**Who it is for**
- Builders of bagging lines for cement, feed and fertiliser. They fit the robot into their own lines and supply the control cabinet.
- Stacking sacks by hand is slow, heavy work. They want a ready palletizing robot arm with its sack gripper.

**Goals**
- Payload at the tool flange: 120 kg, gripper included.
- Sacks of 25 and 50 kg, up to 400 mm wide and 140 mm thick, kept level all the way.
- 500 sacks an hour with a 90° swing between infeed and pallet.
- Pallet places up to 2.3 m from the swing axis, from the first layer on a 150 mm pallet to a stack 2 m high.
- Sacks laid lengthwise or crosswise; work area of at least 300° round the robot.

**Must fit**
- Infeed: 50 mm rollers at 80 mm pitch.
- Tool flange to ISO 9409-1-125-6-M10, so that other grippers fit.
- Supply: 380 V three-phase servo power, 24 V, air at 6 bar.
- Concrete floor. Feet within 1 m square; cables may leave at the back.
- Complete robot under 1.7 t, for a 2 t forklift.

**Safety and surroundings**
- Indoors, in abrasive dust.
- A sack stays held if air or power fails.
- A runaway into the end of the swing at full load, reach and speed must not damage castings or drives.
- A trapped person can be freed while the stop circuit is open (ISO 10218-1).

**Business**
- 300 robots a year.
- Mid-priced: cost matters, but a stopped line costs the customer more.
- Processes and suppliers are open.

## Design

**What the sacks ask of the arm**

The hard case is 120 kg at full stretch, stopped suddenly. At 500 sacks an hour a cycle lasts 7.2 s. A 90° swing at 115°/s with half-second ramps takes 90/115 + 0.5 = 1.3 s, so two swings leave 4.6 s for lifting, lowering and gripping.

**An arm on a pedestal**

A gantry could carry the load, but its posts would stand round the pallets, where forklifts drive. An arm leaves the floor open.

I choose links of 1,200 and 1,310 mm, with the shoulder 280 mm ahead of the swing axis. On the floor, the tines would rise only to about 1.5 m at 2.3 m out, too low for a 2 m stack. A 1,000 mm pedestal lifts that to 2.5 m. The first layer can still be laid 2.64 m out, where the lower arm reaches its 85° limit.

**Keeping weight off the elbow**

A motor and reducer at the elbow weigh 27 + 57 = 84 kg and would add 84 × 9.81 × 1.195 = 985 N·m to the shoulder. I put both arm drives on the shoulder line instead. The left one turns a 450 mm crank, and a bowed rod carries its motion to the upper arm's tail.

A pitch motor could keep the sack level, but it would add weight at the wrist and could drift. Two levelling rods and an elbow plate do it by geometry. The rods never come closer than 18° to the line of their short links, so they always have a lever. The price is more pivots. Each has taper roller bearings behind lip seals against the dust.

**Torque, axis by axis**

- **A1, swing.** A 100 kg load at 2.3 m is 530 kg·m², and the arm adds an estimated 700. Ramping at 4 rad/s² takes 4,900 N·m; the drive gives 7,800 peak. Over the cycle its root mean square is about 2,600 N·m, against 3,100 rated. A 24/104 gear pair ahead of a hollow cycloidal reducer gives 150 to 1 and leaves the centre free for cables.
- **A2, lower arm.** At 85° forward, some 245 kg hangs at the elbow (2,870 N·m), and the lower arm and rod add about 850. That is 3,700 of the 4,500 rated, which leaves little for acceleration. A spring balancer pulls with 10.1 kN at a 243 mm lever and takes off 2,450. The motor's brake holds 72 × 159 = 11,400 N·m, enough without the balancer.
- **A3, upper arm.** Load and wrist at 1.31 m take 1,990 N·m and the arm itself about 400, against 4,500 rated.
- **A4, sack turning.** About 8 kg·m² at 13 rad/s² needs 100 N·m, against 400 rated.

A1 to A3 each have the same type of 5.5 kW motor. Each shoulder link is held to its reducer by nine M16 screws: 9 × 100 kN × 0.15 × 0.088 m = 11,900 N·m by friction, against a 9,000 peak.

**Castings where the twist goes**

When the robot swings, the lower arm is twisted by up to 7,800 N·m. As a closed box, 159 by 200 mm with 11 mm walls, it bears about 13 MPa between its side openings. The fork at the elbow has to be open, so the walls thicken toward it and its slot ends in a 65 mm radius.

At 300 a year, sand casting suits these hollow shapes. Dies would not pay, and welded boxes would need many fitted plates. The process asks for 1.5° of draft, cores with an outlet, and 4 mm of stock on most machined faces. Base, turret, lower arm, crank and rods are ductile iron. Upper arm and wrist are aluminium A356, because their weight loads A2 and A3.

Pivot pins and main shafts are turned from 42CrMo4, and their bearing seats are ground. Caps and retainers are C45. The pedestal is welded from 100 mm S235 tube, and its top is milled after welding. The A1 gears are hobbed in pre-tempered 42CrMo4, so no quench distorts the teeth.

**A gripper that reaches between rollers**

Sixteen 16 mm stainless tines at 80 mm pitch pass between the infeed rollers. If only four carry a 50 kg sack at 2 g, on their tips, each is bent at the root of its M16 thread with 245 N × 165 / 244 = 166 MPa, below the 205 at which 304 yields. Fatigue at the thread's notch is still to be worked out.

At full reach and swing speed the sack pushes outward with 50 × 12 = 600 N. That acts at most 0.2 m below the jaw's pivot, which gives up to 120 N·m, and its weight adds about 25. A 63 mm cylinder pulls 1,680 N on a 120 mm lever, so it shuts the jaw with 200 N·m. A sprung end lock holds 250 N·m without air. A guided cylinder presses the sack down.

**The end of the swing**

At full reach and speed the load alone carries ½ × 120 × 6² = 2.2 kJ; with arm and rotor I estimate 4.3 kJ. A rubber buffer is too short for that. A pin under the turret therefore meets a steel cup, 40 mm across with a 4 mm wall. The drive's own 26 kN stresses it to 57 MPa and leaves it unharmed. In a crash it should fold by 30 mm at about 170 kN, which takes 5.1 kJ: the 4.3, and 0.8 from the drive if it pushes on. It is then replaced by undoing one screw.

But 170 kN is 6.5 times the drive's push. With the lower arm upright, the 156 MPa that its fork may see at the drive's peak would rise in step to about 1,000, more than ductile iron bears. Even if it takes all 30° of swing to spare, the stop can fold by at most 30 + 79 = 109 mm at each end. That still asks for 4.3 / 0.109 + 26 = 65 kN, and brings the fork to about 390 MPa. So the stop must be softer and longer, within those 30°, and the fork stronger; the two have to be worked out together. The arm axes have polyurethane buffers; the flange's turn is limited only by the controller.

**Cables, hoses and freeing a person**

The harness rises through the A1 bore, with about a metre of free line to take the twist. The wrist's lines cross the elbow in a 28 mm conduit that hangs in a rolling loop. They part at couplings in the lower arm, so the moving half can be renewed alone.

A board behind the connector panel has an enable button and one button per brake. It is fed by a battery-backed line ahead of the stop circuit. From this board, a brake opens only while two buttons are held. A notice above them asks for a forklift or hoist to carry the arm first.

**Bought parts**

Motors, reducers, bearings, seals, buffers, cylinders, valves and connectors are bought.

**Building and servicing it**

1. Weld and machine the pedestal; bolt on base, A1 reducer and turret.
2. Lower the arm, with the crank in its fork, between the turret's cheeks. Push the shoulder reducers in from outside.
3. Hang the upper arm and elbow plate; add drive rod, wrist and levelling rods.
4. Jack the balancer to length with two screws, fit it, and put plugs in their place.
5. Draw in the harness, grease, and fit the gripper. Zero each axis with an 8 mm gauge pin.

Stop pin, cups and motors come off without dismantling the arm. Four M16 eye bolts stand on the base for lifting. Only two may bear, so even a straight pull allows just 2 × 700 = 1,400 kg, short of the 1,500 the robot may weigh; they must become M20.

**Check against the brief**

- Payload 120 kg: the drives have the torque; the lower arm's fork is to be tested.
- Sacks: met. There is 448 mm between the jaws and 162 mm under the bearing blocks.
- Level sack: met, by the two parallelograms.
- 500 an hour: to be tested.
- Reach and stack: met, 2.64 m at the first layer and 2.5 m high at 2.3 m.
- Work area and sack direction: ±180° at the flange is met; of the 330° of swing, the softer stop must leave 300°.
- Roller pitch, tool flange and supply: met; each tine has (80 − 50 − 16) / 2 = 7 mm free on either side.
- Feet: met, 820 mm square. The hold of their eight M20 anchors isn't worked out; the buyer must give the concrete's grade and depth.
- Mass: met. The estimate is 1,370 kg; the castings may bring it near 1,500.
- Sack held without air or power: met at rest and in steady swing, by brakes and 250 N·m of end lock against 145. Whether it slides off the tines when the brakes stop a full-speed swing must be calculated.
- Runaway: not met; the stop is too hard for the lower arm. What the rotor's jolt puts on the A1 gears must be found too. The folding force needs a press test.
- Freeing a person: to be tested to ISO 10218-1, with the arm lifted by a forklift.
- Dust: seals fitted at the arm's pivots; life to be tested.
- Cost: not costed.

**Weak spots to mend or clear**

- The lower arm's fork may see about 156 MPa at the drive's peak. This is an estimate; it needs a fatigue sum before release, a strain test and sectioned first castings.
- The unquenched gear teeth have little in hand at peak torque: about 710 MPa, against 770 allowed. Unless a full sum to ISO 6336 clears them, they must be wider.
- A falling upper arm is caught only by the buffers between the two arms. A brake released by hand could drop it on someone, so the drives in the buyer's cabinet must short the windings of A2 and A3 whenever the stop circuit or a power failure takes their torque off. The upper arm's 2,390 N·m are 15 N·m at its motor, which take 9 A. At 1 Ω a phase that burns 3 × 9² × 1 = 243 W, so the motor turns at 243 / 15 = 16 rad/s and the load sinks at 1.31 × 16 / 159 = 0.13 m/s. It would still sink onto a person caught under it, hence the notice at the buttons. How fast it sinks is to be tested.
- The jaws swing about 160 mm past a 400 mm sack as they open, so a sack beside others must be let go from just above its layer, and drops by its own thickness and about 35 mm more, since the tines dip as they open. The buyer has yet to say whether that will do.

**Open points**

- Swing stop: the model that follows still has the hard cup and the weak fork. This holds up its release.
- Cabinet: its builder has yet to agree to the battery-backed release line and the shorting relays.

design.py (build123d, millimetres) builds the pieces and their assembly, and ends with product, the parts list, where each made piece names the folder of its shop programs. Its other words: bodies: what moves as one, the first standing still; joins: how the copies of a body hold; joints: a tree, each at 0 in the pose drawn; stops: copies that meet at the end of a range; loops: pins that close a linkage; couples: gears, screws, belts and cables; springs: their two ends; cables: drawn only; order: each copy with the way it comes from, and how far; show: about six seconds of the product at work; stands: false if it is held, hung or bolted down; mounted: what a wall, door or bench holds; yearly: how many are made in a year; spec: the ratings, loads, sizes and flows of such a product; drives: what moves each axis; tools: tool points with their payload. Part 1 of 5:

FILE: design.py
"""Four-axis sack palletizing robot, 120 kg, on its pedestal, with a tine gripper."""
import functools
import math
from collections import defaultdict, namedtuple
from contextlib import contextmanager

from build123d import *


# ---- Skeleton. Links are drawn with X along them, Y across and Z toward the robot's right side.
A1, A2, A3 = -49, 17, 30
A1_RANGE, A2_RANGE, A3_RANGE, A4_RANGE = (-165, 165), (-40, 85), (-20, 110), (-180, 180)
TURRET_Z = 265  # turret's underside above the pedestal
SHOULDER_X, SHOULDER_Z = 280, 365  # from the turret's underside
LOWER, UPPER = 1200, 1310  # arm lengths
CRANK, CRANK_LEAD = 450, 5  # crank and tail length, and their angle off the upper arm's line
ANCHOR, LEVER = (-312, 194), (290, 255)  # short sides of the two levelling parallelograms
FLANGE_X, FLANGE_DROP = 245, 212  # tool flange from the wrist pivot
BALANCER_PIN = 245  # above the shoulder
ZERO_PIN, ZERO_A1, ZERO_A2, ZERO_A3, ZERO_A4 = 8, 234, (188, 38), 240, 116  # a gauge pin passes through two reamed holes when its axis stands at 0

# ---- Foundry and shop allowances
DRAFT, STOCK, LEAD_IN = 1.5, 4, 1
BRUSHED, EDGE_BREAK, CAST_ROUND, RIM_ROUND = 0.3, 0.5, 3, 9  # on edges that a hand meets; the last is cast on a rim that is faced, and outlasts its stock
PITCH = {3: 0.5, 4: 0.7, 5: 0.8, 6: 1, 8: 1.25, 10: 1.5, 12: 1.75, 16: 2, 20: 2.5}
CLEAR = {3: 3.4, 4: 4.5, 5: 5.5, 6: 6.6, 8: 9, 10: 11, 12: 13.5, 16: 17.5, 20: 22}
HEAD = {3: 5.5, 4: 7, 5: 8.5, 6: 10, 8: 13, 10: 16, 12: 18, 16: 24, 20: 30}
SUNK_HEAD = {4: 8.96}  # ISO 10642
SLIP = 0.03  # off a shaft or spigot that slides into its bore
TIGHT = 0.04  # off a bore that a bearing is pressed into
PILOT_PLAY = 0.1  # on a large milled bore that takes a reducer
DOWEL_SLOT = (14, 12.04)  # for a 12 mm dowel that clocks a piece about a spigot or a second dowel
DRILLED = 25  # holes up to this size are drilled, larger ones bored

# ---- Pedestal
PEDESTAL_H, PEDESTAL_W, TUBE, TUBE_WALL, TUBE_R = 1000, 820, 100, 4, 8
TOP_T, TOP_STOCK, MID_RAIL_Z = 23, 2, 460  # four pads are milled so deep into the top after welding
FOOT_W, FOOT_TOE, FOOT_T, ANCHOR_HOLES = 330, 170, 16, ((140, 285), (285, 140))  # bonded floor anchors M20, 170 deep and ten diameters apart
HAND_HOLE, HAND_COVER, HAND_COVER_T, HAND_PCD = 350, 404, 3, 380  # under the base: a driver reaches its harness clamp and earth screw from below
TROUGH_L, TROUGH_W, TROUGH_H, TROUGH_WALL, TROUGH_FROM, TROUGH_Y = 960, 100, 60, 3, -550, 0

# ---- Base
BASE_W, BASE_CORNER, BASE_FOOT, BASE_DECK, BASE_RIM = 740, 85, 30, 180, 200
BASE_BOLTS, EYE_BOLT_AT, BASE_DOWEL, BASE_PADS = (245, 330), 292, (205, 325), (258, 260)  # the last: middle and size of the pads that it stands on
BASE_DRUM = ((305, 20), (282, 165), (252, BASE_RIM))  # radius, height
BASE_LOBE = ((20, 716, 330), (135, 690, 305), (186, 585, 275))  # height, length, width
BASE_ROOM = ((-30, 686, 296), (125, 652, 268), (150, 585, 240))
BASE_RIB = ((20, 736, 60), (135, 712, 54), (165, 630, 48))  # down the middle of each side lobe
BASE_RIB_ROOM = ((-30, 708, 36), (125, 672, 28))  # keeps the wall even behind that rib
FEED_RIB = (34, 8)  # wide and high: from the pads under the floor up to the deck, which feeds them as they freeze
BASE_BACK, BASE_BOX_W, BASE_RELIEF = 372, 300, 10
FLOOR_Z, FLOOR_T, FLOOR_SEAL = 124, 18, (100, 120, 12)  # the floor and seal that close the A1 grease room
PANEL_W, PANEL_H, PANEL_T, PANEL_Z = 260, 130, 4, 104
SOCKETS, AIR_INLET, BATTERY_AT, BOARD_AT, EARTH_AT = ((80, 0), (28, 0)), (-12, -25), (-66, -27), (-62, 18), (-7, 30)  # on the panel, from its middle
BOARD_L, BOARD_W, BOARD_T, BOARD_LIFT, BUTTON_PITCH, BUTTON_Y = 84, 48, 1.6, 20, 17, 4
NOTICE = (132, 16, 1)  # above the release buttons, under two of the panel's screws
DRAIN_AT, DRAIN_ANGLE, DRAIN_L, PLUG = (290, 127), -45, 120, 12  # the A1 grease drain, and the thread of every plug
EARTH_BOSS, LOCK_WASHER = (-60, 140, 96), (11, 6.4, 0.7)  # under the floor; the serrated washers of both earth points

# ---- Rectangular connectors with modular inserts: lengths of housing and insert, span of the screws, hood, the gland's flats and length, and the lead
Connector = namedtuple("Connector", "name length insert screws hood gland gland_l lead grams")
POWER_LINK = Connector("16B, M40 gland, three modules of 4 x 40 A and one of 8 x 16 A, 500 V", 93, 84, 103, 72, 44, 30, 27, 680)
SIGNAL_LINK = Connector("10B, M25 gland, two modules of 17 x 10 A and one of 12 x 10 A, 160 V", 73, 64, 83, 56, 32, 22, 14, 400)
LINKS, SOCKET_W, SOCKET_HIGH, INSERT_W, SOCKET_SPAN = (POWER_LINK, SIGNAL_LINK), 43, 28, 34, 32

# ---- A1 stop. The pin meets a steel cup on the block 1 degree past each end of the range. The cup bears the drive's 26 kN unharmed. In a crash it folds by 30 mm at
# about 170 kN, which takes the 4.3 kJ of arm, rotor and 120 kg at full reach and speed and 0.8 from the drive, and is then renewed. Pin, block and their screws bear 200 kN.
# The lower arm's fork doesn't bear the 170, so this stop is still to be made softer and longer, and the fork stronger.
STOP_R, STOP_Z, STOP_SUNK = 298, 173, 12  # the block lies in a slot of the base
STOP_BLOCK, STOP_WEB, STOP_GAP, STOP_SCREWS = (110, 90, 63), 16, 56, (41.5, 31)  # the pin runs in between its posts
CRUSH_D, CRUSH_L, CRUSH_WALL, CRUSH_FLOOR = 40, 44, 4, 3
STOP_PIN, STOP_PIN_R, STOP_PIN_Z, STOP_BEVEL, STOP_CORNER, STOP_ROOT = (44, 40, 59), 300, 15, 11, 1, 3  # its flanks are bevelled to lie square on a cup that is half folded
STOP_FLANGE, STOP_FLANGE_SCREWS = (60, 110, 25), (16, 40)  # screwed into a slot under the turret

# ---- Polyurethane buffers, met within a degree of their limits and the raised upper arm's after four
BUFFER_D, BUFFER_H, TALL_BUFFER_H, BUFFER_STUD, BUFFER_BOSS = 50, 30, 50, 10, 23
BUFFERS_A2, BUFFERS_A3 = ((430, 70), (430, 122)), (-176, 44)  # on the turret: lower arm forward, upper arm raised
STOP_PAD = ((92, -92, 10), (118, -124.5, 10), (186, -129, 10), (256, -92, 10))  # on the lower arm's front
REAR_STOP, REAR_STOP_AT, REAR_BUFFERS = (110, 60, 104), (242, 106.5, -7), (27.5, 78)  # on the left cheek: lower arm back; its place and lean on the arm as they meet
ARM_BUFFERS = ((430, 60, 44), (1010, 57, 28))  # on the lower arm's back: the crank as the arms fold, the tail as they stretch

# ---- Harness: diameters of the lines, in the order in which they lie in their cushioned clamps
WRIST_LINES, VALVE_LINES = (11, 8, 7, 8), (7, 8)  # A4 power, A4 encoder, valve cable, air hose
ALL_LINES = WRIST_LINES + (14, 8, 4) * 2 + (4, 8, 14)  # and power, encoder and fan of A1, A2 and A3
CLAMP_W, CLAMP_EAR, CLAMP_LEAN = 20, 2, -6
BASE_CLAMP, TURRET_CLAMP, LOWER_CLAMP, UPPER_CLAMP = (-120, 0, 96), (110, 12, 165), (305, -86, 0), (340, 45, 0)
WRIST_CLAMP, BOX_CLAMP = (245, -97, 99), (0, -132, 0)
COUPLINGS, COUPLING_L = (28, 22, 16, 14), (100, 90, 84, 40)  # the wrist's lines part in the lower arm, so that their upper half is renewed by itself
# They cross the elbow in a corrugated polyurethane conduit, bore 23, which is clamped on the upper arm's hub and in the lower arm, and hangs there in a rolling loop
CONDUIT, IN_CONDUIT = (28,), ((5.2, 0), (-2.7, 6.2), (-7.4, 0), (-2.7, -6.2))
LOOP_CLAMP, HUB_CLAMP, HUB_CLAMP_LEAN = (915, 38, 40), (87, 6, 0), -4
LOOP_X, LOOP_LEGS = 680, ((26, 73), (-54, -60))  # where the loop's bend begins, and its fixed and its moving leg
FIXED_RUN = [(x, -65, 64) for x in (520, LOOP_CLAMP[0] + 10)]  # a straight length of the conduit sleeves their way up to the loop
LOOP_GUIDE, LOOP_GUIDE_AT, LOOP_GUIDE_SCREWS = (260, 40, 100, 8), (620, -77, -83), (660, 840)  # the angle that the moving leg slides in; it covers the fork's edge

# ---- Cycloidal reducers, from the output face: catalogue sizes
Reducer = namedtuple("Reducer", "name ratio case length flange flange_from flange_to pcd screws screw out_pcd out_screw out_angles o_ring bore sleeve kg")
RV_BASE = Reducer("hollow cycloidal reducer 320C, 35.6 to 1, 3136 N m", 35.6, 355, 130, 440, 60, 85, 400, 16, 16, 305, 16, (45, 75), 282, 132, 128, 80)
RV_ARM = Reducer("cycloidal reducer 500N, 159 to 1, 4900 N m", 159, 284, 125, 325, 85, 110, 304, 16, 12, 176, 16, (40, 60, 80), 204, 60, 52, 57)
RV_WRIST = Reducer("cycloidal reducer 40E, 81 to 1, 412 N m", 81, 158, 76, 190, 47, 63, 175, 8, 8, 94, 10, (45, 75), 108, 38, 34, 9.5)
RV_PILOT, RV_PILOT_H = 0.42, 5  # output spigot, as a share of the case, and its height
RV_DOWEL, RV_DOWEL_PCD, RV_DOWEL_ANGLE, RV_DOWEL_ROOM = 12, 142, 170, 0.5  # three dowels are pressed into each shoulder reducer's output
CARRIER_ANGLES, CARRIER_TURN, CENTRE_BEARING = (30, 45, 75, 90), 30, (120, 150, 16)  # of the A1 reducer: four taps over each post

# ---- Servo motors with shaft seal, brake and absolute encoder
Servo = namedtuple("Servo", "name side body length flange pilot pcd screw shaft shaft_l key kg")
BIG = Servo("AC servo motor 180, 5.5 kW 35 N m, to 3000 rpm, 380 V 21 A, 24 V brake 72 N m, 17-bit absolute encoder", 180, 222, 262, 18, 114.3, 200, 12, 35, 79, 10, 27)
SMALL = Servo("AC servo motor 130, 1.5 kW 6 N m, to 3000 rpm, 380 V 4 A, 24 V brake 12 N m, 17-bit absolute encoder", 130, 140, 176, 12, 110, 145, 8, 22, 55, 6, 8.5)
HOOD_FROM, HOOD_L, HOOD_TOP, HOOD_SKIRT, HOOD_T, HOOD_SCREW = 50, 180, 165, 38, 1.5, 47
FAN, FAN_T, FAN_HOLES, GUARD_T = 120, 38, 105, 1  # under the hood

# ---- Turret
DISC_R, DISC_SEAT, DISC_H, CHEEK_R, CHEEK_IN, CHEEK_OUT = 220, 172, 120, 175, 178, 240
TUB_LIP, TUB_WALL, CHEEK_WALL = 222, 22, 216
PAD_Z, A1_MODULE, A1_TEETH = 205, 2.5, (24, 104)  # gear stage
A1_OFFSET = A1_MODULE * sum(A1_TEETH) / 2
WHEEL_Z, WHEEL_T, GEAR_ROOM_D, GEAR_ROOM_H, WHEEL_PCD = 58, 28, 274, 100, 150
PINION_BEARING, PINION_BEARING_Z = (50, 90, 20), 102  # ball bearing 6210, right above the teeth
PINION_RACES, SHIELD_RECESS, SHIELD_GAP, SHIELD_SUNK = (62.8, 77.2), (60, 1.2), 0.1, 0.3  # its rings' shoulders; its shields run in recesses of the inner ring, clear of the teeth
DISC_RIBS, DISC_RIB_T = (-52, -26, 0, 26, 52, 78), 24  # across the hollow under the disc
SLEEVE_D, SLEEVE_BORE, SLEEVE_Z, SLEEVE_FLANGE, SLEEVE_PCD, SLEEVE_RING = 100, 90, 126, 132, 118, 102
CORD, GROOVE_DEPTH = 2, 1.5  # of every O-ring
CHEEK_HOLE, CHEEK_HOLE_D, SPARE_HOLES = (300, 148), 60, (35, 155)  # a motor plug passes the bush beside the other leads
ADAPTER_T, ADAPTER_RIM, ADAPTER_GAP = 66, 50, 2  # motor face, screw rim and skirt from the cheek

# ---- Pivots: taper roller bearings, seals and the capped eyes that hold them
Taper = namedtuple("Taper", "name bore od width cup grams")
T30, T40, T50, T60 = Taper(32006, 30, 55, 17, 13, 170), Taper(32008, 40, 68, 19, 14.5, 270), Taper(32010, 50, 80, 20, 15.5, 370), Taper(32012, 60, 95, 23, 17.5, 590)
Eye = namedtuple("Eye", "bearing seal_shaft seal_od seal_w d width pcd screw between", defaults=(0,))
ROD_EYE, HEAD_EYE, HUB_EYE = Eye(T30, 35, 47, 7, 96, 50, 76, 10), Eye(T40, 45, 62, 8, 118, 56, 94, 12), Eye(T60, 70, 95, 10, 140, 75, 114, 12, 8)
CLEVIS_SEAL, ELBOW_SEAL, WRIST_SEAL = (50, 68, 8), (70, 95, 10), (60, 80, 8)  # shaft, bore, width
CAP_T, RETAINER_T, EYE_GAP, SHIM = 12, 6, 3, 0.5  # the shim under a cap is chosen to set its bearings
LUG, STUD_HEAD, STUD_HEAD_T, STUD_PCD, STUD_SEAT = 40, 66, 8, 51, 70
LOWER_LUG, UPPER_LUG, BALANCER_LUG = 178, 153, 165  # inner faces of the studs' lugs from the middle plane
CLEVIS, CLEVIS_GAP, CLEVIS_BORE, PIN_HEAD, PIN_PCD = 53, 34, 50, 82, 67
ROD_SHOULDER, HUB_SHOULDER = (60, 6), 86  # bore and width of the shoulder between a drive rod's cups; bore of the elbow plate's

# ---- Lower arm: x, front, back, half width, corner radius
LOWER_ROWS = ((60, -128, 112, 148, 22), (180, -112, 88, 146, 22), (300, -107, 72, 132, 22), (480, -105, 58, 108, 22), (700, -105, 54, 100, 22),
              (900, -105, 54, 104, 22), (1050, -102, 58, 110, 22), (1200, -70, 66, 112, 22))
LOWER_ROOM = ((120, -104, 82, 92, 14), (210, -97, 71, 110, 14), (310, -95, 59, 117, 14), (480, -94, 47, 97, 12), (700, -94, 43, 89, 12),
              (880, -82, 43, 89, 8), (980, -80, 43, 74, 8), (1110, -80, 48, 62, 12))  # the walls thicken into the fork, whose open section bears the A1 twist
HUB_R, HUB_OUT, HUB_GAP, CROTCH, CRANK_SLOT = 160, 155, 100, 150, 365
FORK_R, FORK_OUT, FORK_GAP, FORK_SLOT, FORK_ROOT_R = 82, 115, 70, 870, 65
LOWER_HOLES, LOWER_HOLE_D = ((485, -22), (770, -22)), 55
LEG_BEARING = (220, 270, 24)  # ball bearing 61844

# ---- Crank and drive rod
CRANK_HUB_R, CRANK_WALL, CRANK_WEB, CRANK_EYE_R = 110, 32, 30, 72
ROD_R, ROD_HALF, ROD_BOW, ROD_BELLY, ROD_KNEE, ROD_WALL = 55, 31, 150, 15, 255, 8

# ---- Upper arm: x, underside, top, half width, corner radius
UPPER_ROWS = ((-445, -14, 90, 56, 14), (-330, 12, 134, 60, 16), (-220, 34, 168, 62, 18), (-100, 34, 176, 63, 18), (100, 25, 176, 63, 18), (350, 25, 174, 63, 18),
              (600, 15, 158, 62, 18), (900, -3, 120, 60, 18), (1100, -20, 84, 58, 16), (1310, -44, 48, 56, 14))
UPPER_ROOM = ((-320, 32, 116, 28, 10), (-220, 48, 154, 46, 10), (-100, 47, 164, 51, 10), (100, 38, 164, 51, 10), (350, 37, 162, 51, 10),
              (600, 27, 146, 50, 10), (900, 9, 108, 48, 10), (1100, -8, 72, 46, 10), (1230, -20, 48, 42, 10))
ELBOW_R, ELBOW_HALF, TAIL_R, NOSE_R, NOSE_RIGHT, NOSE_LEFT = 84, 65, 60, 57, 60, 130
UPPER_HOLE, UPPER_HOLE_D, SLOT_RIGHT, SLOT_LEFT, SLOT_RIGHT_W, SLOT_LEFT_W = (375, 95), 50, ((615, 88), (685, 82)), ((990, 44), (1055, 36)), 40, 34
CABLE_WAY, CABLE_WAY_R = (84, 190, 34), 30  # in the underside, next to the hub: from, to, half width; its far end is round
HATCH_X, HATCH_L, HATCH_W, HATCH_Y, HATCH_T = 340, 180, 84, 173, 2
CLAMPS, CLAMP_Z = ((780, 70), (1020, 46)), 58

# ---- Elbow plate, levelling rods, wrist
PLATE_IN, PLATE_OUT, PLATE_HUB, LUG_R, PLATE_WINDOW = 163, 191, 160, 48, ((0, 132), 112, 52, 6)
LINK_DEPTH, LINK_HALF, LINK_RISE = 66, 13, 10  # the lower rod's bar stands off its eyes' line, clear of motor adapter and elbow hub
WRIST_IN, WRIST_OUT, WRIST_BOSS, DECK_TOP, DECK_R, TOOL_T = 158, 190, 133, -70, 102, 24
DECK_UNDER = -FLANGE_DROP + TOOL_T + RV_WRIST.flange_to
WRIST_WINDOW = ((82, 0, 22), (140, -56, 50), (248, -56, 14), (252, 170, 16))
HAUNCH = ((-174, ((0, -50), (48, 28), (180, -96), (146, -128)), 14), (-40, ((146, -108), (148, -76), (168, -96), (156, -116)), 5))  # from the pivot's boss to the deck: Z, corners, radius
TOOL_D, TOOL_PCD, TOOL_PILOT = 160, 125, 80  # ISO 9409-1-125-6-M10
ELBOW_FLANGE, ELBOW_FLANGE_T, ELBOW_PCD, WRIST_FLANGE, WRIST_PCD = 144, 14, 116, 104, 84

# ---- Balancer, from the elbow
BARREL_D, BARREL_WALL, BARREL_FROM, BARREL_TO, BARREL_PCD, END_T = 152, 12, 95, 800, 140, 18
PISTON_ROD, PISTON_ROD_L, PISTON_T, ROD_EYE_L = 30, 715, 20, 95
ROD_GROUND = PISTON_ROD - 0.06  # before its chrome, which brings it to f7; it then has 0.05 of play in the bush, which is pressed in on a sizing mandrel
SPRINGS = ((120, 15, 20, 730), (84, 10, 30, 722))  # outside, wire, active coils, free length; wound in opposite hands
SPRING_PILOTS, SPRING_STEP, SPRING_SEAT = (89, 62), 4, 15  # stepped seats; the cover's stands so far inside the barrel
LINER, MANDREL, GUIDE_L = (127, 122), (61, 31), 350  # they leave each spring too short a length to buckle
END_SPIGOT, LINER_PIN, MANDREL_PCD = 5, (4, 12), 46  # the liner is pinned to the cover behind its spigot, and the mandrel screwed to the piston
GUIDE_BAND, WIPER, VENT_R, JACKS = (2.5, 9.7), (30, 40, 7), 43.5, ((13, 52), (-13, 52))  # the jacking screws' heads pass 3 above the fitted cap

# ---- Gripper, from the tool flange: X across the sack, Y along it
BOX_W, BOX_H, BOX_L, BOX_WALL, BOX_COVER_T = 200, 70, 310, 10, 2
RAIL_L, RAIL_W, RAIL_H, RAIL_Y = 750, 40, 80, 130
SWING_X, SWING_Z, SWING_ARM_Y, ARM_T, SWING_LEVER, LEVER_T, JAW_BORE, JAW_STROKE = 170, -225, 160, 16, 130, 25, 63, 100
BEAM_W, BEAM_L, BEAM_T, BLOCK_W, BLOCK_T, BLOCK_SCREWS = 140, 430, 10, 80, 24, 29
BEAM_R, BEAM_WINDOW = 10, (118, 36, 5)
TINES, TINE_PITCH, TINE_D, TINE_DROP, TINE_REACH, TINE_BEND = 8, 80, 16, 140, 165, 32
BAR_W, BAR_H, BAR_L, BAR_AT = 32, 20, 640, (70, -65)
CYLINDER_X, CYLINDER_Z, BRACKET_T, BRACKET_FROM, BRACKET_LIFT = 490, -105, 12, 305, 10
VALVE_Y, VALVE_FEET = -70, (40, -130)  # the valves on the box's side, and their block's screws from there
PRESS_L, PRESS_W, PRESS_T, PRESS_Z, PRESS_STROKE = 460, 110, 3, -252, 100

UP, DOWN, FRONT, BACK, LEFT, RIGHT = Vector(0, 0, 1), Vector(0, 0, -1), Vector(1, 0, 0), Vector(-1, 0, 0), Vector(0, 1, 0), Vector(0, -1, 0)
BOTTOM = (Align.CENTER, Align.CENTER, Align.MIN)


# ==== Outlines and cast bodies
def polar(r, angle):
    return Vector(r * math.cos(math.radians(angle)), r * math.sin(math.radians(angle)))


def corners(*points):
    """A polygon of (x, y) or (x, y, corner radius)."""
    turns = []
    for a, b, c in zip(points[-1:] + points[:-1], points, points[1:] + points[:1]):
        tip, r = Vector(b[:2]), b[2] if len(b) > 2 else 0
        u, v = (Vector(a[:2]) - tip).normalized(), (Vector(c[:2]) - tip).normalized()
        half = math.radians(u.get_angle(v)) / 2
        turns.append((tip + u * r / math.tan(half), tip + (u + v).normalized() * (r / math.sin(half) - r), tip + v * r / math.tan(half)) if r else (tip,))
    edges = []
    for turn, following in zip(turns, turns[1:] + turns[:1]):
        edges += [Edge.make_three_point_arc(*turn)] if len(turn) == 3 else []
        edges.append(Edge.make_line(turn[-1], following[0]))
    return Face(Wire(edges))


def belt(*circles):
    """The outline that a taut belt takes, anticlockwise round circles (x, y, r); a negative r is a hollow."""
    runs = []
    for (x0, y0, r0), (x1, y1, r1) in zip(circles, circles[1:] + circles[:1]):
        side = math.degrees(math.atan2(y1 - y0, x1 - x0) + math.asin((r0 - r1) / math.hypot(x1 - x0, y1 - y0))) - 90
        runs.append((Vector(x0, y0) + polar(r0, side), Vector(x1, y1) + polar(r1, side)))
    edges = []
    for (a, b), (c, _) in zip(runs, runs[1:] + runs[:1]):
        edges += [Edge.make_line(a, b), Edge.make_tangent_arc(b, b - a, c)]
    return Face(Wire(edges))


def oblong(x0, y0, x1, y1, r=0):
    return corners((x0, y0, r), (x1, y0, r), (x1, y1, r), (x0, y1, r))


def slab(outline, z0, z1, edge=5, parting=None, at=Plane.XY):
    """An outline drawn from the parting to z0 and z1, with draft and round edges."""
    parting = (z0 + z1) / 2 if parting is None else parting
    with BuildPart() as body:
        for z in (z0, z1):
            if z != parting:
                extrude(Pos(0, 0, parting) * outline, abs(z - parting), dir=(0, 0, z - parting), taper=DRAFT)
        if edge:
            fillet([e for e in body.edges() if any(z != parting and all(abs((e @ t).Z - z) < 0.01 for t in (0, 0.5, 1)) for z in (z0, z1))], edge)
    return at.location * body.part


def spun(*points):
    """A body of revolution about Z from (radius, height) or (radius, height, corner radius)."""
    with BuildPart() as body:
        revolve(Plane.XZ * corners(*points), Axis.Z)
    return body.part


def boss(centre, r, z0, z1, edge=4, parting=0, at=Plane.XY):
    """A round boss that tapers away from the parting."""
    mid, slope = min(max(parting, z0), z1), math.tan(math.radians(DRAFT))
    flank = [(r - slope * (mid - z0), z0, edge)] + [(r, mid)] * (z0 < mid < z1) + [(r - slope * (z1 - mid), z1, edge)]
    return at.location * Pos(*centre) * spun((0, z0), *flank, (0, z1))


def flowing(rows, count=16):
    """A smooth box beam through rows of (x, y0, y1, half width, corner radius), with draft from its middle plane."""
    rates = [[(v - u) / (b[0] - a[0]) for u, v in zip(a, b)] for a, b in zip(rows, rows[1:])]
    slopes = [rates[0], *([2 * p * q / (p + q) if p * q > 0 else 0 for p, q in zip(a, b)] for a, b in zip(rates, rates[1:])), rates[-1]]
    sections = []
    for i in range(count):
        x = rows[0][0] + (rows[-1][0] - rows[0][0]) * i / (count - 1)
        k = max(j for j in range(len(rows) - 1) if rows[j][0] <= x)
        h = rows[k + 1][0] - rows[k][0]
        t = (x - rows[k][0]) / h
        _, y0, y1, z, r = [(1 + 2 * t) * (1 - t) ** 2 * a + t * (1 - t) ** 2 * h * p + t * t * (3 - 2 * t) * b + t * t * (t - 1) * h * q
                           for a, b, p, q in zip(rows[k], rows[k + 1], slopes[k], slopes[k + 1])]
        lean = z * math.tan(math.radians(DRAFT))
        sections.append(Plane.YZ.offset(x) * corners((y1, 0), (y1 - lean, z, r), (y0 + lean, z, r), (y0, 0), (y0 + lean, -z, r), (y1 - lean, -z, r)).outer_wire())
    return Solid.make_loft(sections)


# ==== Machined features. Each piece lists them once; its solid, its screws and its programs all read that list.
Cut = namedtuple("Cut", "kind way spots d depth more")


def facing(spot, way):
    """The plane through a point that looks along way."""
    across = LEFT if abs(way.X) > 0.9 else FRONT
    return Plane(spot, x_dir=across - way * across.dot(way), z_dir=way)


def ring(count, pcd, centre, way=UP, start=0, every=None):
    """Points on a bolt circle; start may be several angles."""
    plane = facing(centre, way)
    return [plane.from_local_coords(polar(pcd / 2, s + k * (every or 360 / count))) for k in range(count) for s in (start if isinstance(start, tuple) else (start,))]


def feature(kind, way, spots, d, depth, **more):
    return Cut(kind, way, [Vector(s) for s in (spots if isinstance(spots, list) else [spots])], d, depth, more)


def faced(way, spots, d, stock=STOCK, cored=0):
    """A round face, cleared of the stock that stands above it."""
    return feature("face", way, spots, d, stock, cored=cored)


def seat(way, spots, d, depth, cored=0, through=False, wall=None, lead=True):
    """A fitted bore with a lead-in, unless the casting has one; wall: the metal at each end of a bore through a fork."""
    return feature("seat", way, spots, d, depth, cored=cored, through=through, wall=wall, lead=lead)


def pocket(way, spots, d, depth, cored=0):
    return feature("pocket", way, spots, d, depth, cored=cored)


def drilled(way, spots, d, depth, **more):
    """more: a countersink's diameter."""
    return feature("drill", way, spots, d, depth, **more)


def reamed(way, spots, d, depth):
    return feature("ream", way, spots, d, depth)


def tapped(way, spots, size, depth):
    return feature("tap", way, spots, size, depth)


def centred(way, spot, d=8):
    """A 60 degree centre for tailstock and grinder."""
    return feature("centre", way, spot, d, d / 2 / math.tan(math.radians(30)))


def screw_holes(way, spots, size, depth, sunk=0):
    """Clearance holes, counterbored so deep."""
    return [drilled(way, spots, CLEAR[size], depth + 1)] + [pocket(way, spots, HEAD[size] + (2 if size > 6 else 1), sunk)] * bool(sunk)


def grooved(way, spot, d, depth, width):
    """A circlip groove whose near flank lies so deep."""
    return feature("groove", way, spot, d, depth, width=width)


def window(way, spots, size, r, depth, stock=0):
    """A flat or opening, size long and wide, with round corners."""
    return feature("window", way, spots, 2 * r, depth, size=size, stock=stock)


def dowel_slot(way, spot, depth):
    """A slot along X whose flanks fit a dowel."""
    return feature("window", way, spot, DOWEL_SLOT[1], depth, size=DOWEL_SLOT, stock=0, fit=True)


def broken(way, spots, size, r, outside=False):
    """The chamfer along an opening or outline, size long and wide, with round corners."""
    return feature("edge", way, spots, 2 * r, EDGE_BREAK, size=size, outside=outside)


def tap_drill(size):
    return {8: 6.8, 12: 10.2}.get(size, size - PITCH[size])


def cutter_room(cut):
    """What one cut takes away, with its mouth at the origin."""
    r, deep, point = cut.d / 2, cut.depth, math.tan(math.radians(20))
    if cut.kind == "window":
        (length, width), above = cut.more["size"], cut.more["stock"]
        with BuildPart() as room:
            with BuildSketch(Plane.XY.offset(above)):
                SlotOverall(length, width) if cut.d == width else RectangleRounded(length, width, r)
            extrude(amount=-above - deep)
        return room.part
    if cut.kind == "keyseat":
        return plate(belt(*[(0, side * (cut.more["length"] / 2 - r), r) for side in (-1, 1)]).moved(Pos(0, 0, -deep)), deep)
    if cut.kind == "centre":
        return spun((0, 0), (r, 0), (0, -deep))
    if cut.kind == "spigot":
        return spun((r - LEAD_IN, 0), (r, -LEAD_IN), (r, -deep), (cut.more["outer"] / 2, -deep), (cut.more["outer"] / 2, 0))
    if cut.kind == "face":
        side = [(r, deep + 2 * STOCK), (r, 0), (0, 0)]
    elif cut.kind == "seat" and cut.more["lead"]:
        side = [(r + LEAD_IN, 0), (r, -LEAD_IN)] + ([(r, LEAD_IN - deep), (r + LEAD_IN, -deep)] if cut.more["through"] else [(r, -deep)]) + [(0, -deep)]
    elif cut.kind == "edge":  # of a round opening
        side = [(r + 2 * deep, deep), (r - deep, -2 * deep), (0, -2 * deep)]
    elif cut.kind == "groove":
        side = [(r, -deep), (r, -deep - cut.more["width"]), (0, -deep - cut.more["width"])]
    elif cut.kind == "tap":
        core, floor = tap_drill(cut.d) / 2, -deep - 3 * PITCH[cut.d]
        side = [(r, 0), (r, -deep), (core, -deep), (core, floor), (0, floor - core * point)]
    elif cut.kind == "ream":
        side = [(r, 0), (r, -deep), (r - 0.04, -deep), (r - 0.04, -deep - 2), (0, -deep - 2 - r * point)]
    elif "countersink" in cut.more:
        rim = cut.more["countersink"] / 2
        side = [(rim + 0.5, 0.5), (r, r - rim), (r, -deep), (0, -deep - r * point)]
    else:
        side = [(r, 0), (r, -deep), (0, -deep - r * point * (cut.kind == "drill"))]
    return spun((0, side[0][1]), *side)


def machine(cuts):
    """Takes the cuts out of the part that is being built."""
    rooms = [facing(spot, cut.way).location * room for cut in cuts for room in [cutter_room(cut)] for spot in cut.spots]
    if rooms:
        add(rooms, mode=Mode.SUBTRACT)


Round = namedtuple("Round", "start outside inside edge nose", defaults=((), 0.5, 0))  # nose: a 20 degree lead-in for a seal, so long


def steps(shape, inside=False):
    """The (diameter, z) corners of a turned piece's outside or inside, from its (diameter, end) steps, with chamfers."""
    rows, sign = (shape.inside, -1) if inside else (shape.outside, 1)
    points, z = [], shape.start
    for k, (d, end) in enumerate(rows):
        for at, other, way in ((z, rows[k - 1][0] if k else None, 1), (end, rows[k + 1][0] if k + 1 < len(rows) else None, -1)):
            proud = d and (other is None or sign * (d - other) > 4 * shape.edge and (d > DRILLED or not inside))
            points += [(d - 2 * sign * shape.edge, at), (d, at + way * shape.edge)][::way] if proud else [(d, at)]
        z = end
    if shape.nose and not inside:
        points[:2] = [(rows[0][0] - 2 * shape.nose * math.tan(math.radians(20)), shape.start), (rows[0][0], shape.start + shape.nose)]
    return points or [(0, shape.start), (0, shape.outside[-1][1])]


def half_section(shape):
    """The face that a turned piece is revolved from."""
    inner = steps(shape, True)
    outline = steps(shape) + inner[::-1]
    return Plane.XZ * corners(*[(d / 2, z) for d, z in outline])


def turned(shape, cuts=()):
    with BuildPart() as piece:
        revolve(half_section(shape), Axis.Z)
        machine(cuts)
    return piece.part


def cast(outside, core, cuts):
    with BuildPart() as piece:
        add(outside)
        if core:
            add(core, mode=Mode.SUBTRACT)
        machine(cuts)
    return piece.part


# ==== Castings
def bearing_floor(eye):
    """From an eye's sealed face to its first bearing."""
    return eye.seal_w + 3


def eye_cuts(eye, centre, way):
    """A capped eye, bored from its outer face at centre: two cups, the seal behind them, and the cap's six screws."""
    centre = Vector(centre)
    back, cored = centre - way * eye.width, eye.seal_od - 10
    return [faced(way, centre, eye.d + 4, cored=cored), faced(-way, back, eye.d + 4, cored=cored), seat(way, centre, eye.bearing.od, eye.width - bearing_floor(eye), cored),
            seat(way, centre - way * (eye.width - bearing_floor(eye)), eye.seal_od, bearing_floor(eye), cored, through=True), tapped(way, ring(6, eye.pcd, centre, way), 6, 14)]


def lug_cuts(centre, way, stock=STOCK, sunk=False):
    """The lug of a stud, whose head lies at centre and looks along way. sunk: only the head's seat is faced."""
    centre, d = Vector(centre), 2 * LUG_R + 6
    return [faced(way, centre, STUD_SEAT if sunk else d, stock), faced(-way, centre - way * LUG, d),
            seat(-way, centre - way * LUG, ROD_EYE.seal_shaft, LUG, through=True), tapped(way, ring(6, STUD_PCD, centre, way), 6, 14)]


def clevis_cuts(x, y, d):
    return [faced(UP, (x, y, CLEVIS), d), faced(DOWN, (x, y, -CLEVIS), d), seat(UP, (x, y, CLEVIS), CLEVIS_BORE, 2 * CLEVIS, through=True, wall=CLEVIS - CLEVIS_GAP),
            tapped(UP, ring(6, PIN_PCD, (x, y, CLEVIS)), 6, 14)]


def bore_core(centre, d, z0, z1, parting=0, at=Plane.XY):
    """The core of a bore that is machined to d, with a print at each end."""
    return boss(centre, d / 2 - 3, z0 - 28, z1 + 28, 2, parting, at)


def pilot(unit):
    return round(unit.case * RV_PILOT / 5) * 5


def output_screws(unit, centre, way):
    """The screws in the carrier's three posts."""
    return ring(3, unit.out_pcd, centre, way, unit.out_angles)


def output_dowels(centre, way):
    return ring(3, RV_DOWEL_PCD, centre, way, RV_DOWEL_ANGLE)


def output_cuts(centre, way, wall):
    """A link's face on a shoulder reducer, and the grease outlet through the wall behind it. The spigot centres it, and one dowel in a slot clocks it.
    Nine screws of 100 kN carry 11.9 kN m by friction, against the drive's peak of 9. The other two dowels have room, and bear only if a crash makes the face slip."""
    behind, (first, *others) = Vector(centre) - way * wall, output_dowels(centre, way)
    return [seat(way, centre, pilot(RV_ARM), RV_PILOT_H + 1), tapped(way, output_screws(RV_ARM, centre, way), RV_ARM.out_screw, 36),
            dowel_slot(way, first, 13), pocket(way, others, RV_DOWEL + RV_DOWEL_ROOM, 13), *plug_hole(-way, behind, wall - RV_PILOT_H)]


def plug_hole(way, spots, depth, threaded=14):
    return [drilled(way, spots, tap_drill(PLUG), depth), tapped(way, spots, PLUG, threaded)]


def buffer_seats(way, spots, stock=2):
    return [faced(way, spots, BUFFER_D + 2, stock), tapped(way, spots, BUFFER_STUD, 13)]


def lanes(lines):
    """Where each line lies across its clamp."""
    return [sum(lines[:k]) + k + d / 2 - (sum(lines) + len(lines) - 1) / 2 for k, d in enumerate(lines)]


def clamp_screws(lines, on=Plane.XY, z=0):
    return [on.from_local_coords((0, side * ((sum(lines) + len(lines)) / 2 + 6.5), z)) for side in (1, -1)]


def clamp_pad(lines, on, height):
    half = clamp_screws(lines)[0].Y + 10
    return slab(oblong(-16, -half, 16, half, 6), -height, 0, 3, -height, on)


def clamp_taps(lines, on, depth=10):
    return tapped(on.z_dir, clamp_screws(lines, on), 5, depth)


# ---- Base
def corner_spots(a, b, z):
    return [Vector(sx * a, sy * b, z) for sx in (1, -1) for sy in (1, -1)]


def base_bolts(z):
    return corner_spots(*BASE_BOLTS, z) + corner_spots(*BASE_BOLTS[::-1], z)


def base_dowels(z):
    return [Vector(side * BASE_DOWEL[0], BASE_DOWEL[1], z) for side in (1, -1)]


def base_pads(way, z, depth, stock=0):
    at, size = BASE_PADS
    return window(way, corner_spots(at, at, z), (size, size), 11, depth, stock)


def panel_screws(x):
    return [Vector(x, y * (PANEL_W / 2 - 10), PANEL_Z + z * (PANEL_H / 2 - 10)) for y in (-1, 0, 1) for z in (-1, 1)]


def stop_screws(z):
    return [s + BACK * STOP_R for s in corner_spots(*STOP_SCREWS, z)]


def spread(centre, across, high):
    return [(centre[0] + x * across / 2, centre[1] + y * high / 2) for x in (-1, 1) for y in ((-1, 1) if high else (0,))]


DRAIN_WAY, BASE_SEAT = polar(1, DRAIN_ANGLE), facing(Vector(BASE_CLAMP), DOWN)
DRAIN = DRAIN_WAY * DRAIN_AT[0] + UP * DRAIN_AT[1]


def lobes(rows, r, turns=(0, 90)):
    """Crossed, tapering boxes."""
    with BuildPart() as cross:
        for turn in turns:
            loft([Pos(0, 0, z) * Rot(0, 0, turn) * oblong(-l / 2, -w / 2, l / 2, w / 2, r) for z, l, w in rows], ruled=True)
    return cross.part


@functools.cache
def base_outside():
    a, b = BASE_W / 2, BASE_W / 2 - BASE_CORNER
    with BuildPart() as base:
        add(slab(corners(*[(*tuple(Vector(a, y).rotate(Axis.Z, turn))[:2], 30) for turn in (0, 90, 180, 270) for y in (-b, b)]), -STOCK, BASE_FOOT + 2, 6, -STOCK))
        add(spun((0, BASE_DRUM[0][1]), BASE_DRUM[0], (*BASE_DRUM[1], 30), (*BASE_DRUM[2], 10), (0, BASE_RIM)))
        add(lobes(BASE_LOBE, 24))
        add(lobes(BASE_RIB, 10, (90,)))
        add(slab(oblong(-BASE_BACK - STOCK - 3, -BASE_BOX_W / 2, -200, BASE_BOX_W / 2, 14), -STOCK, BASE_DECK + 8, 8, -STOCK))
    return base.part


@functools.cache
def base_core():
    reach, half = BASE_W / 2 + 40, BASE_BOX_W / 2 - 14
    cup, under, neck = RV_BASE.case / 2 - 4, FLOOR_Z - FLOOR_T, SLEEVE_D / 2 + 4
    with BuildPart() as core:
        add(spun((0, -30), (288, -30), (266, BASE_DECK - 38, 20), (0, BASE_DECK - 38)))
        add(lobes(BASE_ROOM, 16))
        add(lobes(BASE_RIB_ROOM, 8, (90,)))
        add(spun((0, under), (cup + 16, under, 14), (cup + 18, BASE_DECK), (0, BASE_DECK)), mode=Mode.SUBTRACT)
        for x, y, _ in (BASE_CLAMP, EARTH_BOSS):
            rib = Rot(0, 0, math.degrees(math.atan2(y, x))) * oblong(math.hypot(x, y) - 8, -FEED_RIB[0] / 2, cup + 18 + FEED_RIB[1], FEED_RIB[0] / 2, 6)
            add(slab(rib, under - FEED_RIB[1], BASE_DECK - 20, 3, BASE_DECK - 20), mode=Mode.SUBTRACT)
        add(spun((0, under - 20), (neck, under - 20), (neck, FLOOR_Z + 2), (neck + 16, FLOOR_Z + 2), (neck + 19, FLOOR_Z - 3), (cup, FLOOR_Z - 3, 4), (cup, BASE_DECK + 10), (0, BASE_DECK + 10)))
        add(boss((0, 0), RV_BASE.flange / 2 - 2, BASE_DECK + STOCK, BASE_RIM + 30, parting=0))
        add(slab(oblong(-BASE_BACK + 18, -half + 8, -220, half - 8, 12), -20, BASE_DECK - 22, 8, -STOCK))
        for turn in (0, 90):
            add(slab(Rot(0, 0, turn) * oblong(-reach, -half, reach, half, 12), -45, BASE_RELIEF, 4, -STOCK))
        add([slab(Rot(0, 0, DRAIN_ANGLE) * oblong(cup + 6, -13, DRAIN_AT[0] - 8, 13, 4), DRAIN_AT[1] - 13, BASE_DECK - 20, 6, BASE_DECK - 20),
             slab(oblong(-STOP_R - 66, -62, 66 - STOP_R, 62, 17), STOP_Z - 22, STOP_Z, 6, STOP_Z),
             clamp_pad(ALL_LINES, BASE_SEAT, 14), boss(EARTH_BOSS[:2], 14, EARTH_BOSS[2] - 2, under + 6, 2, under + 6)], mode=Mode.SUBTRACT)
    return core.part


BASE_CUTS = [
    base_pads(DOWN, 0, 0, STOCK),
    reamed(DOWN, base_dowels(0)[0], 12, 16), dowel_slot(DOWN, base_dowels(0)[1], 16),  # a hole and a slot for the dowels
    faced(UP, (0, 0, BASE_DECK + STOCK), RV_BASE.flange + 4, BASE_RIM - BASE_DECK - STOCK, RV_BASE.flange - 14), faced(UP, (0, 0, BASE_DECK), RV_BASE.flange + 4, cored=RV_BASE.case - 14),
    seat(UP, (0, 0, BASE_DECK), RV_BASE.case + PILOT_PLAY, RV_BASE.length - RV_BASE.flange_to + 2, RV_BASE.case - 14),
    faced(UP, (0, 0, FLOOR_Z), FLOOR_SEAL[1] + 28, 2, SLEEVE_D), seat(UP, (0, 0, FLOOR_Z), *FLOOR_SEAL[1:], SLEEVE_D),
    tapped(UP, ring(RV_BASE.screws, RV_BASE.pcd, (0, 0, BASE_DECK)), RV_BASE.screw, 26),
    faced(UP, base_bolts(BASE_FOOT) + corner_spots(EYE_BOLT_AT, EYE_BOLT_AT, BASE_FOOT), 42, 2),
    *screw_holes(UP, base_bolts(BASE_FOOT), 20, BASE_FOOT),
    tapped(UP, corner_spots(EYE_BOLT_AT, EYE_BOLT_AT, BASE_FOOT), 16, BASE_FOOT + 5),
    window(UP, (-STOP_R, 0, STOP_Z + STOP_SUNK), (STOP_BLOCK[0] + 18, STOP_BLOCK[1] + 0.1), 8, STOP_SUNK, BASE_RIM + 1 - STOP_Z - STOP_SUNK),
    tapped(UP, stop_screws(STOP_Z), 12, 27),
    reamed(UP, (ZERO_A1, 0, BASE_RIM), ZERO_PIN, 12), *plug_hole(DRAIN_WAY, DRAIN, DRAIN_L, 18),
    clamp_taps(ALL_LINES, BASE_SEAT), faced(DOWN, EARTH_BOSS, 32, 2), tapped(DOWN, EARTH_BOSS, 6, 12),
    window(BACK, (-BASE_BACK, 0, PANEL_Z), (PANEL_W + 12, PANEL_H + 12), 11, 0, 8),
    window(BACK, (-BASE_BACK, 0, PANEL_Z), (PANEL_W - 44, PANEL_H - 40), 11, 22),
    tapped(BACK, panel_screws(-BASE_BACK), 6, 12),
    drilled(BACK, [(-BASE_BACK, y, PANEL_Z + z) for y, z in spread(SOCKETS[0], SOCKET_SPAN, POWER_LINK.screws)], 5, 3),  # room for the tips of the power socket's screws
]


def make_base():
    return cast(base_outside(), base_core(), BASE_CUTS)


# ---- Turret: Z up from its underside, Y to the left; its mould parts on the middle plane
SIDE = Plane.XZ  # its normal points to the robot's right
ANCHOR_AT, BALANCER_AT = (SHOULDER_X + ANCHOR[0], SHOULDER_Z + ANCHOR[1]), (SHOULDER_X, SHOULDER_Z + BALANCER_PIN)
ANCHOR_STUD, BALANCER_STUD = Vector(ANCHOR_AT[0], LOWER_LUG, ANCHOR_AT[1]), Vector(BALANCER_AT[0], -BALANCER_LUG, BALANCER_AT[1])
TURRET_SCREWS = ring(3, RV_BASE.out_pcd, (0, 0, DISC_H), UP, tuple(a + CARRIER_TURN for a in CARRIER_ANGLES))
PAD_WELLS = [s + UP * (PAD_Z - DISC_H) for s in TURRET_SCREWS if abs(s.X) < BIG.side / 2 and s.Y < 0]  # two of them are reached through the motor's pad
PAD = Vector(0, -A1_OFFSET, PAD_Z)
STOP_PIN_AT, TURRET_PORTS, TURRET_SEAT = Vector(STOP_PIN_R, 0, STOP_PIN_Z), [Vector(-95, 55, DISC_H), Vector(-100, -35, DISC_H)], facing(Vector(TURRET_CLAMP), UP)
REAR_STOP_SEAT = Pos(SHOULDER_X, 0, SHOULDER_Z) * Rot(90, 0, 0) * Rot(0, 0, 91 - A2_RANGE[0]) * Pos(*REAR_STOP_AT[:2], -CHEEK_IN) * Rot(0, 0, REAR_STOP_AT[2])
REAR_SCREWS, REAR_DOWELS = [Vector(x, 35) for x in (-36, 36)], [Vector(x, 35) for x in (-12, 12)]


def motor_screws(motor, centre, way):
    return ring(4, motor.pcd, centre, way, 45)


def buffer_spots():
    return [Vector(x, side * y, z) for (x, y), z in (*[(at, TUB_LIP) for at in BUFFERS_A2], (BUFFERS_A3, DISC_H)) for side in (1, -1)]


def turret_fittings():
    """What stands between the cheeks: the disc, the A1 motor's pad, the bosses of sleeve, stop pin and cable clamp, the balancer's lug, and the stock on both studs' seats."""
    half = BIG.side / 2 + 6
    with BuildPart() as fittings:
        add(spun((0, -STOCK), (DISC_SEAT + 3, -STOCK), (DISC_SEAT + 3, 2), (DISC_R, 2), (DISC_R, DISC_H + 2, 16), (0, DISC_H + 2)))
        add(slab(oblong(10 - half, 20, half - 10, PAD_Z + STOCK, 14), A1_OFFSET - half + 4, A1_OFFSET + half, 22, A1_OFFSET, SIDE))
        add(boss((0, 0), SLEEVE_FLANGE / 2 + 8, DISC_H - 10, SLEEVE_Z + STOCK))
        add(slab(oblong(STOP_PIN_R - 48, -76, STOP_PIN_R + 48, 76, 14), TUB_WALL, STOP_PIN_Z + 32, 6, TUB_WALL))
        add([boss((0, 0), STUD_SEAT / 2 - 0.5, -6, STOCK, 2, -6, facing(at, way)) for at, way in ((ANCHOR_STUD, RIGHT), (BALANCER_STUD, LEFT))])
        add(clamp_pad(ALL_LINES, TURRET_SEAT, TURRET_CLAMP[2] - DISC_H + 4))
        add(slab(belt((*BALANCER_AT, LUG_R), (SHOULDER_X - 58, SHOULDER_Z + 161, 14), (SHOULDER_X + 58, SHOULDER_Z + 161, 14)), BALANCER_LUG, BALANCER_LUG + LUG + STOCK, RIM_ROUND, CHEEK_IN + 4, SIDE))
    return fittings.part

@functools.cache
def turret_outside():
    x, z = SHOULDER_X, SHOULDER_Z
    with BuildPart() as turret:
        add(turret_fittings())
        add(slab(belt((x, z, CHEEK_R + 6), (160, 60, 56), (300, 94, 92), (x + 78, 174, 92)), -CHEEK_OUT + 2, CHEEK_OUT - 2, 18, 0, SIDE))
        for side in (1, -1):
            add(boss((x, z), CHEEK_R, *sorted((side * (CHEEK_OUT - 30), side * (CHEEK_OUT + STOCK))), RIM_ROUND, 0, SIDE))
        add(slab(corners((200, 8, 20), (200, z + 118, 20), (-22, z + 118, 20), (8, 300, 400), (-20, 8, 20)), -CHEEK_OUT + 2, -CHEEK_IN + 6, 12, -CHEEK_IN + 6, SIDE))
        add(slab(corners((30, 10, 16), (170, 10, 16), (170, PAD_Z - 6, 16), (30, PAD_Z - 6, 16)), CHEEK_IN - 6, CHEEK_OUT - 3, 12, CHEEK_IN - 6, SIDE))  # ties the right cheek to the motor's pad
        add(slab(belt((*ANCHOR_AT, LUG_R + 2), (22, z + 70, 30), (180, z + 90, 40)), -LOWER_LUG - LUG - STOCK, -CHEEK_IN + 8, RIM_ROUND, -CHEEK_IN + 8, SIDE))
    return turret.part


@functools.cache
def turret_core():
    """The room between the cheeks, their pockets and bores, and the gear room and the ring-shaped hollow under the disc."""
    front, pad, rim = SHOULDER_X + CHEEK_R, Pos(0, -A1_OFFSET), boss((SHOULDER_X, SHOULDER_Z), CHEEK_R + 8, -CHEEK_OUT, CHEEK_OUT, 4, 0, SIDE)
    rib = slab(oblong(DISC_SEAT - 10, -DISC_RIB_T / 2, DISC_R - 6, DISC_RIB_T / 2), 6, DISC_H, 4, DISC_H)
    with BuildPart() as core:
        add(slab(corners((-DISC_R - 30, DISC_H - 30, 20), (126, DISC_H - 30, 15), (126, TUB_WALL + 4, 20), (335, TUB_WALL + 4, 60), (front - 42, 150, 80), (front - 52, TUB_LIP + 2, 14),
                         (front + 50, TUB_LIP + 2, 20), (front + 50, 690, 20), (-DISC_R - 30, 690, 20)), -CHEEK_IN, CHEEK_IN, 10, 0, SIDE))
        add(slab(corners((128, TUB_WALL + 8, 16), (320, TUB_WALL + 8, 60), (front - 46, 150, 60), (front - 56, 330, 16), (128, 330, 16)), -CHEEK_WALL, CHEEK_WALL, 8, 0, SIDE).cut(rim))
        add(slab(corners((60, TUB_WALL + 8, 16), (160, TUB_WALL + 8, 16), (160, 368, 16), (26, 368, 16), (30, 140, 16)), -CHEEK_WALL, -CHEEK_IN + 20, 12, -CHEEK_IN + 20, SIDE).cut(rim))
        add(turret_fittings(), mode=Mode.SUBTRACT)
        add(boss((SHOULDER_X, SHOULDER_Z), RV_ARM.case / 2 + 1.5, -CHEEK_OUT - 40, CHEEK_OUT + 40, 0, 0, SIDE))
        add(spun((0, -20), (GEAR_ROOM_D / 2, -20), (GEAR_ROOM_D / 2, GEAR_ROOM_H - 6), (GEAR_ROOM_D / 2 - 6, GEAR_ROOM_H), (SLEEVE_D / 2 - 4, GEAR_ROOM_H),
                 (SLEEVE_D / 2 - 4, SLEEVE_Z + 20), (0, SLEEVE_Z + 20)))
        add(pad * spun((0, 45), (33, 45), (41, 53), (41, 126), (53, 146), (53, PAD_Z + 20), (0, PAD_Z + 20)))
        add(spun((DISC_SEAT, -20), (DISC_R - 16, -20), (DISC_R - 16, GEAR_ROOM_H - 8), (DISC_R - 24, GEAR_ROOM_H), (DISC_SEAT + 8, GEAR_ROOM_H), (DISC_SEAT, GEAR_ROOM_H - 8))
            .cut(pad * Solid.make_cylinder(88, PAD_Z, Plane.XY.offset(24)), *[Rot(0, 0, turn) * rib for turn in DISC_RIBS]))
        add(slab(oblong(-DISC_R - 20, -50, DISC_R + 20, 4, 15), -DISC_R - 20, DISC_R + 20, 0, 0, SIDE).cut(turret_fittings()))
    return core.part


def cheek_cuts(way):
    centre = Vector(SHOULDER_X, 0, SHOULDER_Z) + way * CHEEK_OUT
    return [faced(way, centre, 2 * CHEEK_R + 4, cored=RV_ARM.case - 12), seat(way, centre, RV_ARM.case + PILOT_PLAY, CHEEK_OUT - CHEEK_IN + 2, RV_ARM.case - 12),
            tapped(way, ring(RV_ARM.screws, RV_ARM.pcd, centre, way, 11.25), RV_ARM.screw, 26),
            pocket(way, Vector(CHEEK_HOLE[0], 0, CHEEK_HOLE[1]) + way * CHEEK_OUT, CHEEK_HOLE_D, CHEEK_OUT - CHEEK_WALL + 2)]


TURRET_CUTS = [
    faced(DOWN, (0, 0, 0), 2 * DISC_SEAT + 8, cored=GEAR_ROOM_D - 4),
    seat(DOWN, (0, 0, 0), GEAR_ROOM_D + 6 + PILOT_PLAY, RV_PILOT_H + 1, GEAR_ROOM_D - 4),
    window(DOWN, (STOP_PIN_R, 0, 0), (STOP_FLANGE[0] + 18, STOP_FLANGE[1] + 0.3), 8, STOP_PIN_Z), tapped(DOWN, [STOP_PIN_AT + s for s in corner_spots(*STOP_FLANGE_SCREWS, 0)], 16, 36),
    pocket(UP, PAD_WELLS, 28, PAD_Z - DISC_H), faced(UP, [s for s in TURRET_SCREWS if s + UP * (PAD_Z - DISC_H) not in PAD_WELLS] + TURRET_PORTS, 28, 2), *screw_holes(UP, TURRET_SCREWS, RV_BASE.out_screw, DISC_H, 20),
    tapped(UP, TURRET_PORTS, 6, DISC_H - GEAR_ROOM_H + 3),
    faced(UP, (0, 0, SLEEVE_Z), SLEEVE_FLANGE + 2, cored=SLEEVE_D - 10), pocket(UP, (0, 0, SLEEVE_Z), SLEEVE_RING + 2.1 * CORD, GROOVE_DEPTH, SLEEVE_D - 10),
    seat(UP, (0, 0, SLEEVE_Z - GROOVE_DEPTH), SLEEVE_D, SLEEVE_Z - GEAR_ROOM_H, SLEEVE_D - 10),
    tapped(UP, ring(4, SLEEVE_PCD, (0, 0, SLEEVE_Z), UP, 45), 6, 12),
    window(UP, PAD, (BIG.side - 6, BIG.side + 24), 8, 0, STOCK), seat(UP, PAD, BIG.pilot, 6, 100), tapped(UP, motor_screws(BIG, PAD, UP), BIG.screw, 22),
    seat(UP, (PAD.X, PAD.Y, PINION_BEARING_Z + 34), PINION_BEARING[1] + 0.02, 38, 78, lead=False),
    *buffer_seats(UP, buffer_spots()), clamp_taps(ALL_LINES, TURRET_SEAT),
    tapped(RIGHT, [(REAR_STOP_SEAT * Pos(p)).position for p in REAR_SCREWS], 16, 29), reamed(RIGHT, [(REAR_STOP_SEAT * Pos(p)).position for p in REAR_DOWELS], 12, 13),
    reamed(DOWN, (ZERO_A1, 0, 2), ZERO_PIN, TUB_WALL + 4), reamed(RIGHT, (SHOULDER_X - ZERO_A2[1], -BALANCER_LUG - LUG - STOCK, SHOULDER_Z + ZERO_A2[0]), ZERO_PIN, LUG + STOCK + 2),
    reamed(LEFT, Vector(SHOULDER_X, CHEEK_OUT - 2, SHOULDER_Z) + SIDE.from_local_coords(polar(ZERO_A3, 180 - CRANK_LEAD)), ZERO_PIN, CHEEK_OUT - CHEEK_IN),
    *cheek_cuts(RIGHT), *cheek_cuts(LEFT), tapped(LEFT, [(x, CHEEK_OUT - 2, 95) for x in SPARE_HOLES], 10, 12),
    *lug_cuts(ANCHOR_STUD, RIGHT, sunk=True), *lug_cuts(BALANCER_STUD, LEFT, sunk=True),
]


def make_turret():
    return cast(turret_outside(), turret_core(), TURRET_CUTS)


# ---- Motor adapter: Z out from the cheek
ADAPTER_SCREWS = ring(RV_ARM.screws, RV_ARM.pcd, (0, 0, ADAPTER_RIM), UP, 11.25)
ADAPTER_PORTS = ring(2, 236, (0, 0, ADAPTER_T))
FLANGE_T, ADAPTER_ROOM = RV_ARM.flange_to - RV_ARM.flange_from, RV_ARM.length - RV_ARM.flange_from + 2


@functools.cache
def adapter_outside():
    return spun((0, ADAPTER_GAP), (CHEEK_R, ADAPTER_GAP, CAST_ROUND), (CHEEK_R - 1.5, ADAPTER_RIM, 6), (136, ADAPTER_RIM, 4), (132, ADAPTER_T + STOCK, RIM_ROUND), (0, ADAPTER_T + STOCK))


def adapter_core():
    room, top, rim = RV_ARM.case / 2 - STOCK, ADAPTER_ROOM - 3, RV_ARM.flange / 2 - 3
    return spun((0, -25), (rim - 1, -25), (rim, ADAPTER_GAP), (rim - 1, FLANGE_T - STOCK, 3), (room, FLANGE_T - STOCK, 2), (room - 1, top, 4), (53, top, 3), (51, ADAPTER_T + 30), (0, ADAPTER_T + 30))


ADAPTER_CUTS = [
    pocket(DOWN, (0, 0, ADAPTER_GAP), RV_ARM.flange + 1, FLANGE_T - ADAPTER_GAP, 260),
    seat(DOWN, (0, 0, FLANGE_T), RV_ARM.case + PILOT_PLAY, ADAPTER_ROOM - FLANGE_T, 100),
    seat(DOWN, (0, 0, ADAPTER_ROOM), BIG.pilot, ADAPTER_T - ADAPTER_ROOM, 100, True),  # in line with the reducer's seat
    faced(UP, (0, 0, ADAPTER_T), 270, cored=100),
    tapped(UP, motor_screws(BIG, (0, 0, ADAPTER_T), UP), BIG.screw, 15), tapped(UP, ADAPTER_PORTS, 6, 27),  # the motor's holes stop short of the grease
    *screw_holes(UP, ADAPTER_SCREWS, RV_ARM.screw, ADAPTER_RIM - FLANGE_T, 2),
]


def make_motor_adapter():
    return cast(adapter_outside(), adapter_core(), ADAPTER_CUTS)


# ---- Lower arm
LOWER_SEAT, ARM_BUFFER_SPOTS = facing(Vector(LOWER_CLAMP), LEFT), [Vector(x, y, side * z) for x, y, z in ARM_BUFFERS for side in (1, -1)]
LOOP_SEAT, GUIDE_HEADS = Plane(LOOP_CLAMP, x_dir=BACK, z_dir=RIGHT), [Vector(x, LOWER_ROWS[4][1], 0) for x in LOOP_GUIDE_SCREWS]


@functools.cache
def lower_outside():
    with BuildPart() as arm:
        add(flowing(LOWER_ROWS))
        add(boss((0, 0), HUB_R + 3, -HUB_OUT - STOCK, HUB_OUT + STOCK, RIM_ROUND))
        add(boss((LOWER, 0), FORK_R + 2, -FORK_OUT - STOCK, FORK_OUT + STOCK, RIM_ROUND))
        add(slab(corners(*STOP_PAD), -140, 140, 4))
        for x, y, z in ARM_BUFFERS:
            add(slab(oblong(x - 32, y - 9, x + 32, y + 3.5, 4), -z - 32, z + 32, 2))
    return arm.part


@functools.cache
def lower_core():
    r, gap, root, pad = HUB_R + 40, LOWER - ELBOW_R - 26, FORK_SLOT + FORK_ROOT_R, LOOP_GUIDE_AT[1] - LOWER_ROOM[4][1] + 5
    with BuildPart() as core:
        add(flowing(LOWER_ROOM))
        add([clamp_pad(COUPLINGS, LOWER_SEAT, 14), clamp_pad(CONDUIT, LOOP_SEAT, 10), *[boss((0, 0), 14, -BUFFER_BOSS, 0, 4, 0, facing(s, LEFT)) for s in ARM_BUFFER_SPOTS],
             *[slab(oblong(-12, -16, 12, 66, 6), -pad, 0, 3, -pad, facing(Vector(x, LOOP_GUIDE_AT[1]), LEFT)) for x in LOOP_GUIDE_SCREWS]], mode=Mode.SUBTRACT)
        add(slab(oblong(-r, -r, CROTCH, r, 40), -HUB_GAP, HUB_GAP, 28))
        add(slab(oblong(100, 20, CRANK_SLOT, 150, 30), -CLEVIS - 7, CLEVIS + 7, 24))
        add(slab(corners((root, -150, 34), (LOWER + 125, -150, 34), (LOWER + 125, 125, 34), (gap, 125, 34), (gap, -50, 10), (root, -50, 34)), -FORK_GAP, FORK_GAP, 28))
        extrude(Plane.XZ.offset(50) * oblong(FORK_SLOT, -FORK_GAP, gap - 40, FORK_GAP, FORK_ROOT_R), 100, dir=RIGHT)
        add(boss((0, 0), LEG_BEARING[1] / 2 - 12, -HUB_OUT - 35, -HUB_GAP + 10))
        for hole in LOWER_HOLES:
            add(boss(hole, LOWER_HOLE_D / 2 + 2.5, -135, 135))
        add(bore_core((LOWER, 0), HUB_EYE.seal_shaft, -FORK_OUT, FORK_OUT))
    return core.part
